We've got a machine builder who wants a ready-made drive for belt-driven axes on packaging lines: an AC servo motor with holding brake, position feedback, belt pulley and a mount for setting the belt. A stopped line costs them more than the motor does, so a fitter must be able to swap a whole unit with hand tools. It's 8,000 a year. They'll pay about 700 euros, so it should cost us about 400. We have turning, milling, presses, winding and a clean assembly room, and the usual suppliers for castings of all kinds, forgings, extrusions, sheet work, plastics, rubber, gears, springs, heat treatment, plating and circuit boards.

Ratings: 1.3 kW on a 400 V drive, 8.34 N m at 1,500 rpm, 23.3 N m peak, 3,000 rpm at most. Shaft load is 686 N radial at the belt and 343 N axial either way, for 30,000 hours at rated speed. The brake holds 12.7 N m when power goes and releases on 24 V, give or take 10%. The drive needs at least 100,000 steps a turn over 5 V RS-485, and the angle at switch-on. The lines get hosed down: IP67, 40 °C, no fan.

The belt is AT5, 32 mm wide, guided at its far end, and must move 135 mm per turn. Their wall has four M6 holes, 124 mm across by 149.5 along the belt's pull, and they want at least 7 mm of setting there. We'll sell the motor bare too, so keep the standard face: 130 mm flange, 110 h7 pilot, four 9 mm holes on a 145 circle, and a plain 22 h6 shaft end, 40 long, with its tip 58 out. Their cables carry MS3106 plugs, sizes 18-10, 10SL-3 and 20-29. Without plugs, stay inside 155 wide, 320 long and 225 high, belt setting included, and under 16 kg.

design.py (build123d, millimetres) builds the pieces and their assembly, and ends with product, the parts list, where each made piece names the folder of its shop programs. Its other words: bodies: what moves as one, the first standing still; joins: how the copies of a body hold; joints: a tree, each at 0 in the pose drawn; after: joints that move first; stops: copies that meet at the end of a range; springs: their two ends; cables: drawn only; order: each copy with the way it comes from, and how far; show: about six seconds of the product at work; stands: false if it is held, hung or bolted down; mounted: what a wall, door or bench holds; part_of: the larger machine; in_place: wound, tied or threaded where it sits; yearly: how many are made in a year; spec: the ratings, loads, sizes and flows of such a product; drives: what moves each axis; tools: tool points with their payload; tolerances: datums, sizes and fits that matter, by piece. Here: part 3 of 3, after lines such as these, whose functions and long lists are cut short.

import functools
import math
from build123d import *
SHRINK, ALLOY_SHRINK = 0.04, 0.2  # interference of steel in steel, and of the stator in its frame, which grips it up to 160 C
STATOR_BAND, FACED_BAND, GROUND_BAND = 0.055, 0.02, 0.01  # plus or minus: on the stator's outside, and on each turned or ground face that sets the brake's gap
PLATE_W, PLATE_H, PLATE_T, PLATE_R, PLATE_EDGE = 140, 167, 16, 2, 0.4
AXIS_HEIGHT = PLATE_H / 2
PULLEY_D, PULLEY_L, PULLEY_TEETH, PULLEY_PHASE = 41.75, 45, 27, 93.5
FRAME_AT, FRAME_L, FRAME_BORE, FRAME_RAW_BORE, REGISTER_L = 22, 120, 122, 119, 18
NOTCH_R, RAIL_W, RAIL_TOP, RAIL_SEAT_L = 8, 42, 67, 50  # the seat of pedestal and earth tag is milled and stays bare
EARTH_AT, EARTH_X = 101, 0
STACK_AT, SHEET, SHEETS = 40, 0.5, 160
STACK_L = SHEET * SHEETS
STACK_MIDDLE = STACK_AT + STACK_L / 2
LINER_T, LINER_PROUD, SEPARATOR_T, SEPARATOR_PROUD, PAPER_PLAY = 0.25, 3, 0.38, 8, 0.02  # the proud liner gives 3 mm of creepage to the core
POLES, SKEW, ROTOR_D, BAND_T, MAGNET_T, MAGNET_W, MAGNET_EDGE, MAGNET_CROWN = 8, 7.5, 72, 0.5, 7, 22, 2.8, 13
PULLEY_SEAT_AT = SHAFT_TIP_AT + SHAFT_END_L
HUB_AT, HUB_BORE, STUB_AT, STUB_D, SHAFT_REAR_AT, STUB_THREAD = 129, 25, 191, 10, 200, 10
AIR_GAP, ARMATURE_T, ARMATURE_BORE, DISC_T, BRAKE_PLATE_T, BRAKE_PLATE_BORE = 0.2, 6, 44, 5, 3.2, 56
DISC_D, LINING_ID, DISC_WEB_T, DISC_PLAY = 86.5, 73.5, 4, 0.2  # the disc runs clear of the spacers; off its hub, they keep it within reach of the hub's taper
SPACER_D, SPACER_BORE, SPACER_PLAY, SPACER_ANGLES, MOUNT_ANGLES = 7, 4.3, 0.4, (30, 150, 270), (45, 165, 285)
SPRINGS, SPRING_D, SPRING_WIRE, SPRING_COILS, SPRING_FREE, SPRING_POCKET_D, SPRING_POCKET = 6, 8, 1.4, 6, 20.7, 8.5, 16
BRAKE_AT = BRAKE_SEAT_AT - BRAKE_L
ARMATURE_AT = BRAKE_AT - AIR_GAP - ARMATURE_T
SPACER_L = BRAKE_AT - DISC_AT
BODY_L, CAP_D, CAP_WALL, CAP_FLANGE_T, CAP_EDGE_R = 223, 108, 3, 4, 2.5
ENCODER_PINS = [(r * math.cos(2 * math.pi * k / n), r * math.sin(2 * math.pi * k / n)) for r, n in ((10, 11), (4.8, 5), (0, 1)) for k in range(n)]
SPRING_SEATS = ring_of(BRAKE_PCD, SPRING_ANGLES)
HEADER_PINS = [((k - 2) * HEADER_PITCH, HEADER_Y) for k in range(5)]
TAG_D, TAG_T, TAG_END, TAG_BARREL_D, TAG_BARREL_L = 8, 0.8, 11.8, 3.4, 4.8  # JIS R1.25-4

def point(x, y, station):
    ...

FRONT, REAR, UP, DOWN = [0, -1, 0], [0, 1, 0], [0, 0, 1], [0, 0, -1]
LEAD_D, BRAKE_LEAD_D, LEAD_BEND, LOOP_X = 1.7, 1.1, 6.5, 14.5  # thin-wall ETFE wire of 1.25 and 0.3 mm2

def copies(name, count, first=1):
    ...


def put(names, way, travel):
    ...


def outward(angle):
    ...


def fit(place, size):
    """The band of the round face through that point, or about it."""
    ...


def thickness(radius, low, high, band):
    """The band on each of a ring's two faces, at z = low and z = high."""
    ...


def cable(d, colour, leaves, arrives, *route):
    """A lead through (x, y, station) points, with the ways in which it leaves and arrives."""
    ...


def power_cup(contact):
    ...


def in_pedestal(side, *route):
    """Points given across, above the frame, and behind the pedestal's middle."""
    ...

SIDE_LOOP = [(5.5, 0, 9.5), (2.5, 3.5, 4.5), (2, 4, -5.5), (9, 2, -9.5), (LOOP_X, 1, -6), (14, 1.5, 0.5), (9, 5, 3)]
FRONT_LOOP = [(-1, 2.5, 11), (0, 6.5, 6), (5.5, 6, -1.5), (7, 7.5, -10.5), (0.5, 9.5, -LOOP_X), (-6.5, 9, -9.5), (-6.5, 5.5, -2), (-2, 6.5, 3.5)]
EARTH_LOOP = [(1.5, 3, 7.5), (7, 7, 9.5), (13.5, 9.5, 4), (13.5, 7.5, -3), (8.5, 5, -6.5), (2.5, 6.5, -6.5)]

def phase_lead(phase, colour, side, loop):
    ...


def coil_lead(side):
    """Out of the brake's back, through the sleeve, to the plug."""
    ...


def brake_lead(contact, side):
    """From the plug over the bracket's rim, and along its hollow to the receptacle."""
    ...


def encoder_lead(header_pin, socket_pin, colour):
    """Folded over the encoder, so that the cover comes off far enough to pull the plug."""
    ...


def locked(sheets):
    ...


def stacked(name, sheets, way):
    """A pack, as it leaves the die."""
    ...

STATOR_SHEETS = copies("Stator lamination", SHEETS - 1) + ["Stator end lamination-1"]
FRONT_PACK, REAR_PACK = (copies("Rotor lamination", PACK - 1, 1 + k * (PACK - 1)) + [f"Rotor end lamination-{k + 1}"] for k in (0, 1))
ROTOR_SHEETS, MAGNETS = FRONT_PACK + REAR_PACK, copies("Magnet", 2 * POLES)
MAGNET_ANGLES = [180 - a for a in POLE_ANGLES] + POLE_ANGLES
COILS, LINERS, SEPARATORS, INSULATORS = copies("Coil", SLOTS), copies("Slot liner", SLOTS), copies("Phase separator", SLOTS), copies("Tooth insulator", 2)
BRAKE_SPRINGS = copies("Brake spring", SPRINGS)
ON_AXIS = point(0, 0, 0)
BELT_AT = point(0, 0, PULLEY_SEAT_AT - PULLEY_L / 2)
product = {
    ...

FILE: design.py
    # Cover screws, brake plate screws and encoder screws are set with thread locker
    # The bearing cover's back, all round and round each screw hole, and its screws' heads are bedded in liquid gasket, a neutral-curing (alkoxy) RTV silicone
    "joins": [
        ["Pulley-1", "Shaft-1", "press"],  # shrunk on
        ["Shaft seal-1", "Bearing cover-1", "press"],
        ["Front bearing inner ring-1", "Shaft-1", "press"],
        ["Rear bearing inner ring-1", "Shaft-1", "press"],
        *locked(STATOR_SHEETS), *locked(FRONT_PACK), *locked(REAR_PACK),
        *[[sheet, "Frame-1", "press"] for sheet in STATOR_SHEETS],
        ["Stator pin-1", "Frame-1", "press"],  # its bore and slot are filled with neutral-curing (alkoxy) RTV silicone
        ["Lead grommet-1", "Frame-1", "glue"],  # neutral-curing (alkoxy) RTV silicone
        *[[name, "Shaft-1", "press"] for name in ROTOR_SHEETS + copies("Balancing disc", 2)],  # on the knurl
        *[[name, ROTOR_SHEETS[SHEETS // 4 + k // POLES * SHEETS // 2], "glue"] for k, name in enumerate(MAGNETS)],  # each is bonded to all the sheets under it
        *[["Magnet band-1", name, "glue"] for name in MAGNETS],
        *[[f"Balancing putty-{k}", f"Balancing disc-{k}", "glue"] for k in (1, 2)],
        *[[name, STATOR_SHEETS[SHEETS // 2], "glue"] for name in LINERS],  # varnished to the whole slot
        *[[name, liner, "glue"] for name, liner in zip(SEPARATORS, LINERS)],  # varnish
        *[[name, ring, "linked"] for name in COILS for ring in INSULATORS],
        *[[name, STATOR_SHEETS[-k], "glue"] for k, name in enumerate(INSULATORS)],  # varnish
        *[[name, "Connection board-1", "solder"] for name in COILS],
        ["Brake coil-1", "Brake body-1", "glue"],  # potted
        ["Lead sleeve-1", "Brake body-1", "glue"],
        ["Brake plug-1", "Rear bracket-1", "glue"],  # neutral-curing (alkoxy) RTV silicone under the socket
        *[[name, "Encoder base-1", "press"] for name in copies("Encoder dowel", 2)],
        ["Encoder hub-1", "Shaft-1", "press"],  # lightly, so that it runs true; its screw draws it home
        ["Code disc-1", "Encoder hub-1", "glue"],
        ["Encoder receiver-1", "Encoder board-1", "solder"],
        ["Encoder plug-1", "Encoder board-1", "solder"],
        ["Rating plate-1", "Frame-1", "glue"],
    ],
    "joints": [
        {"name": "brake", "type": "slide", "on": "stator", "moves": "armature", "at": point(0, 0, ARMATURE_AT), "axis": REAR, "range": [0, AIR_GAP]},
        {"name": "shaft", "type": "hinge", "on": "stator", "moves": "rotor", "at": ON_AXIS, "axis": FRONT, "after": {"brake": AIR_GAP}},
    ],
    "stops": [{"joint": "brake", "at": 0, "between": ["Armature-1", "Friction disc-1"]}, {"joint": "brake", "at": AIR_GAP, "between": ["Armature-1", "Brake body-1"]}],
    # Six springs of 102 N, two faces at 40 mm: 19.6 N m at the lining's friction of 0.4, and 13.7 N m if that falls to 0.28
    "springs": [{"copy": name, "from": ["stator", point(*place, BRAKE_AT + SPRING_POCKET)], "to": ["armature", point(*place, BRAKE_AT - AIR_GAP)]} for name, place in zip(BRAKE_SPRINGS, SPRING_SEATS)],
    "drives": [
        {"joint": "shaft", "by": ["Coil-1", "Magnet-1"], "rated": 8.34, "peak": 23.3, "speed": 18000, "brake": True},
    ],
    "tools": [{"on": "Pulley-1", "at": BELT_AT, "payload_kg": 70}],
    # Supplies, all from the machine's cabinet, which also holds the fuses, the stop button, the contactor and the brake relay with its suppressor:
    #   400 V three-phase from the servo drive, 5.4 A rated, 14 A peak: power receptacle, three 1.25 mm2 leads, connection board, twelve coils in star
    #   protective earth: power receptacle, 1.25 mm2 lead, terminal and screw on the frame's bare seat; brackets and pedestal are clamped to the frame with bare faces, cover and shells through their screws
    #   24 V, 0.56 A from the brake relay: brake receptacle, two 0.3 mm2 leads, keyed plug, brake coil; without it the brake holds
    #   5 V, 0.1 A and the RS-485 pair from the drive: encoder receptacle, five leads with the shield, keyed plug, encoder board, 3.3 V from its regulator to the receiver
    # The receiver gives the shaft's absolute angle at rest, so the drive commutates before it opens the brake. The board stores the poles' offset and the disc's run-out, both measured at the final test.
    "cables": [
        phase_lead("U", "red", -1, SIDE_LOOP), phase_lead("V", "white", 1, FRONT_LOOP), phase_lead("W", "blue", 1, SIDE_LOOP),
        cable(LEAD_D, "green", REAR, UP, (EARTH_X, RAIL_TOP + TAG_BARREL_D / 2, EARTH_AT + TAG_END), *in_pedestal(-1, *EARTH_LOOP), power_cup("earth")),
        brake_lead("plus", 1), brake_lead("minus", -1), coil_lead(1), coil_lead(-1),
        *[encoder_lead(*ends) for ends in zip(HEADER_PINS, ENCODER_PINS[6:11], ("red", "black", "blue", "white", "green"))],
    ],
    "order": [
        stacked("stator pack", STATOR_SHEETS, REAR),
        stacked("front pack", FRONT_PACK, FRONT),
        stacked("rear pack", REAR_PACK, REAR),
        {"group": "wound stator", "steps": [
            {"put": ["@stator pack"]},
            put(LINERS, REAR, STACK_L + 2 * LINER_PROUD),
            put(INSULATORS[0], FRONT, 10),
            put(INSULATORS[1], REAR, 10),
            {"put": COILS, "in_place": "wound"},
            put(SEPARATORS, REAR, STACK_L + 3 * SEPARATOR_PROUD),
            put("Connection board-1", REAR, 10),
        ]},

        {"group": "housed stator", "steps": [{"put": ["Frame-1"]}, put("Stator pin-1", UP, 15), put("@wound stator", FRONT, FRAME_L), put("Lead grommet-1", UP, 10)]},
        {"group": "rotor", "steps": [
            {"put": ["Shaft-1"]},
            *[put(name, REAR, SHAFT_REAR_AT - STACK_AT + 10) for name in ("Balancing disc-1", "@front pack", "@rear pack", "Balancing disc-2")],
            *[put(name, outward(a), 12) for name, a in zip(MAGNETS, MAGNET_ANGLES)],
            {"put": ["Magnet band-1"], "in_place": "wound"},
            put("Balancing putty-1", FRONT, 10),
            put("Balancing putty-2", REAR, 10),
            put("Key-1", UP, 12),
            put("Brake hub-1", REAR, 80),
            put("Hub circlip-1", REAR, 60),
        ]},
        {"group": "brake", "steps": [
            {"put": ["Brake body-1"]},
            put("Brake coil-1", FRONT, 20),
            put("Lead sleeve-1", REAR, 15),
            put(BRAKE_SPRINGS, FRONT, 20),
            put(copies("Brake spacer", 3), FRONT, 15),
            put("Armature-1", FRONT, 15),
            put("Friction disc-1", FRONT, 15),
            put("Brake plate-1", FRONT, 10),
            put(copies("Brake plate screw", 3), FRONT, 25),
        ]},
        {"group": "rear end", "steps": [
            {"put": ["Rear bracket-1"]},
            put("@brake", FRONT, 50),
            put(copies("Lock washer", 3), REAR, 20),
            put(copies("Brake screw", 3), REAR, 35),
            put("O-ring-2", FRONT, 10),
            put("Brake gasket-1", UP, 15),
            put("Brake receptacle-1", UP, 20),
            put(copies("Receptacle screw", 4), UP, 30),
            put("Brake plug-1", REAR, 20),
        ]},
        {"group": "encoder wheel", "steps": [{"put": ["Encoder hub-1"]}, put("Code disc-1", REAR, 10)]},
        {"group": "encoder stand", "steps": [{"put": ["Encoder base-1"]}, put(copies("Encoder dowel", 2), REAR, 10)]},
        {"group": "encoder board", "steps": [{"put": ["Encoder board-1"]}, put("Encoder receiver-1", FRONT, 10), put("Encoder plug-1", REAR, 10)]},
        {"group": "wired cover", "steps": [{"put": ["Encoder cover-1"]}, put("Encoder gasket-1", UP, 15), put("Encoder receptacle-1", UP, 20), put(copies("Receptacle screw", 4, 5), UP, 30)]},
        {"group": "front end", "steps": [
            {"put": ["Front bracket-1"]},
            put("O-ring-1", REAR, 10),
            put("Retainer-1", REAR, 15),
            put(["Front bearing inner ring-1", "Front bearing outer ring-1"], FRONT, 30),
            put("Shim-1", FRONT, 15),
            put("Bearing cover-1", FRONT, 15),
            put(copies("Cover screw", 3), FRONT, 30),
        ]},
        # The motor is built up on its shaft, so that no press force passes through a bearing's balls. First the shaft stands in the anvil on the rear bearing's shoulder.
        {"put": ["@rotor"]},
        put("@front end", FRONT, 95),  # a sleeve through the cover's bore presses on the inner ring
        put("Front circlip-1", FRONT, 70),
        put("Shaft seal-1", FRONT, 65),
        put("Pulley-1", FRONT, 50),  # hot; it is held against its shoulder and cooled at once, to spare the seal
        # Turned over, the shaft's tip stands on an anvil pin inside the pulley's bore. Until the rear bearing goes in, a centre steadies its rear end against the magnets' pull.
        put("@housed stator", REAR, 190),
        put("@rear end", REAR, 70),  # with 24 V on the brake, so that the hub's taper centres and turns the free disc
        put(copies("Tie washer", 4), REAR, 50),
        put(copies("Tie screw", 4), REAR, 150),
        put(["Rear bearing inner ring-1", "Rear bearing outer ring-1"], REAR, 30),
        put("Rear circlip-1", REAR, 20),
        put("Wave washer-1", REAR, 20),
        put("@encoder stand", REAR, 20),
        put(copies("Encoder screw", 3), REAR, 25),
        put("@encoder wheel", REAR, 20),
        put("Hub washer-1", REAR, 10),
        put("Hub screw-1", REAR, 20),
        put("@encoder board", REAR, 10),
        put(copies("Encoder screw", 3, 4), REAR, 15),
        put("Cover gasket-1", REAR, 45),
        put("@wired cover", REAR, 50),  # its harness is plugged in first
        put(copies("Lock washer", 4, 4), REAR, 50),
        put(copies("Encoder cover screw", 4), REAR, 60),
        put("Earth tag-1", UP, 10),
        put("Earth washer-1", UP, 10),
        put("Earth screw-1", UP, 15),
        put("Pedestal gasket-1", UP, 15),
        put("Pedestal-1", UP, 15),
        put("Power gasket-1", UP, 10),
        put("Power receptacle-1", UP, 20),  # the four leads are soldered into its cups first
        put(copies("Pedestal screw", 4), UP, 35),
        put("Rating plate-1", UP, 10),
        put("Tensioning plate-1", FRONT, 70),
        put(copies("Bolt washer", 4), REAR, 140),
        put([*copies("Bolt", 3), "Short bolt-1"], REAR, 170),
    ],
    "show": [
        {"move": {"brake": AIR_GAP}, "seconds": 0.4},
        {"move": {"shaft": 720}, "seconds": 2.4},
        {"move": {"shaft": 630}, "seconds": 0.7},
        {"move": {"shaft": 540}, "seconds": 0.7},
        {"move": {"shaft": 0}, "seconds": 1.6},
        {"move": {"brake": 0}, "seconds": 0.4},
    ],
    "tolerances": {
        # the two shrink fits, which carry the torque
        "Pulley": fit([0, 0, PULLEY_L / 2], "JS7"),
        "Frame": fit([0, 0, STACK_MIDDLE - FRAME_AT], "JS6"),
        **{name: fit([0, -(FRAME_BORE + ALLOY_SHRINK) / 2, SHEET / 2], [-STATOR_BAND, STATOR_BAND]) for name in ("Stator lamination", "Stator end lamination")},
        # the three lengths that set the brake's air gap
        "Brake spacer": thickness((SPACER_D + SPACER_BORE) / 4, 0, SPACER_L, FACED_BAND),
        "Friction disc": thickness((DISC_D + LINING_ID) / 4, -DISC_T / 2, DISC_T / 2, FACED_BAND),
        "Armature": thickness((DISC_D + LINING_ID) / 4, 0, ARMATURE_T, GROUND_BAND),
    },
    "stands": False,
    "mounted": ["Tensioning plate-1"],
    "part_of": "belt-driven machine axis",
    "spec": {
        "size": [PLATE_W, BODY_L - PULLEY_SEAT_AT + PULLEY_L, AXIS_HEIGHT + 109],
        "grams": 13800,
        "volts": 400,
        "watts": 1300,
        "mates": [["Front bracket-1", "PCD 145"]],
        "loads": [{"on": "Pulley-1", "newtons": 686, "way": DOWN, "at": BELT_AT}, {"on": "Pulley-1", "newtons": 343, "way": REAR, "at": BELT_AT}, {"joint": "shaft", "newton_metres": 23.3}],
    },
}
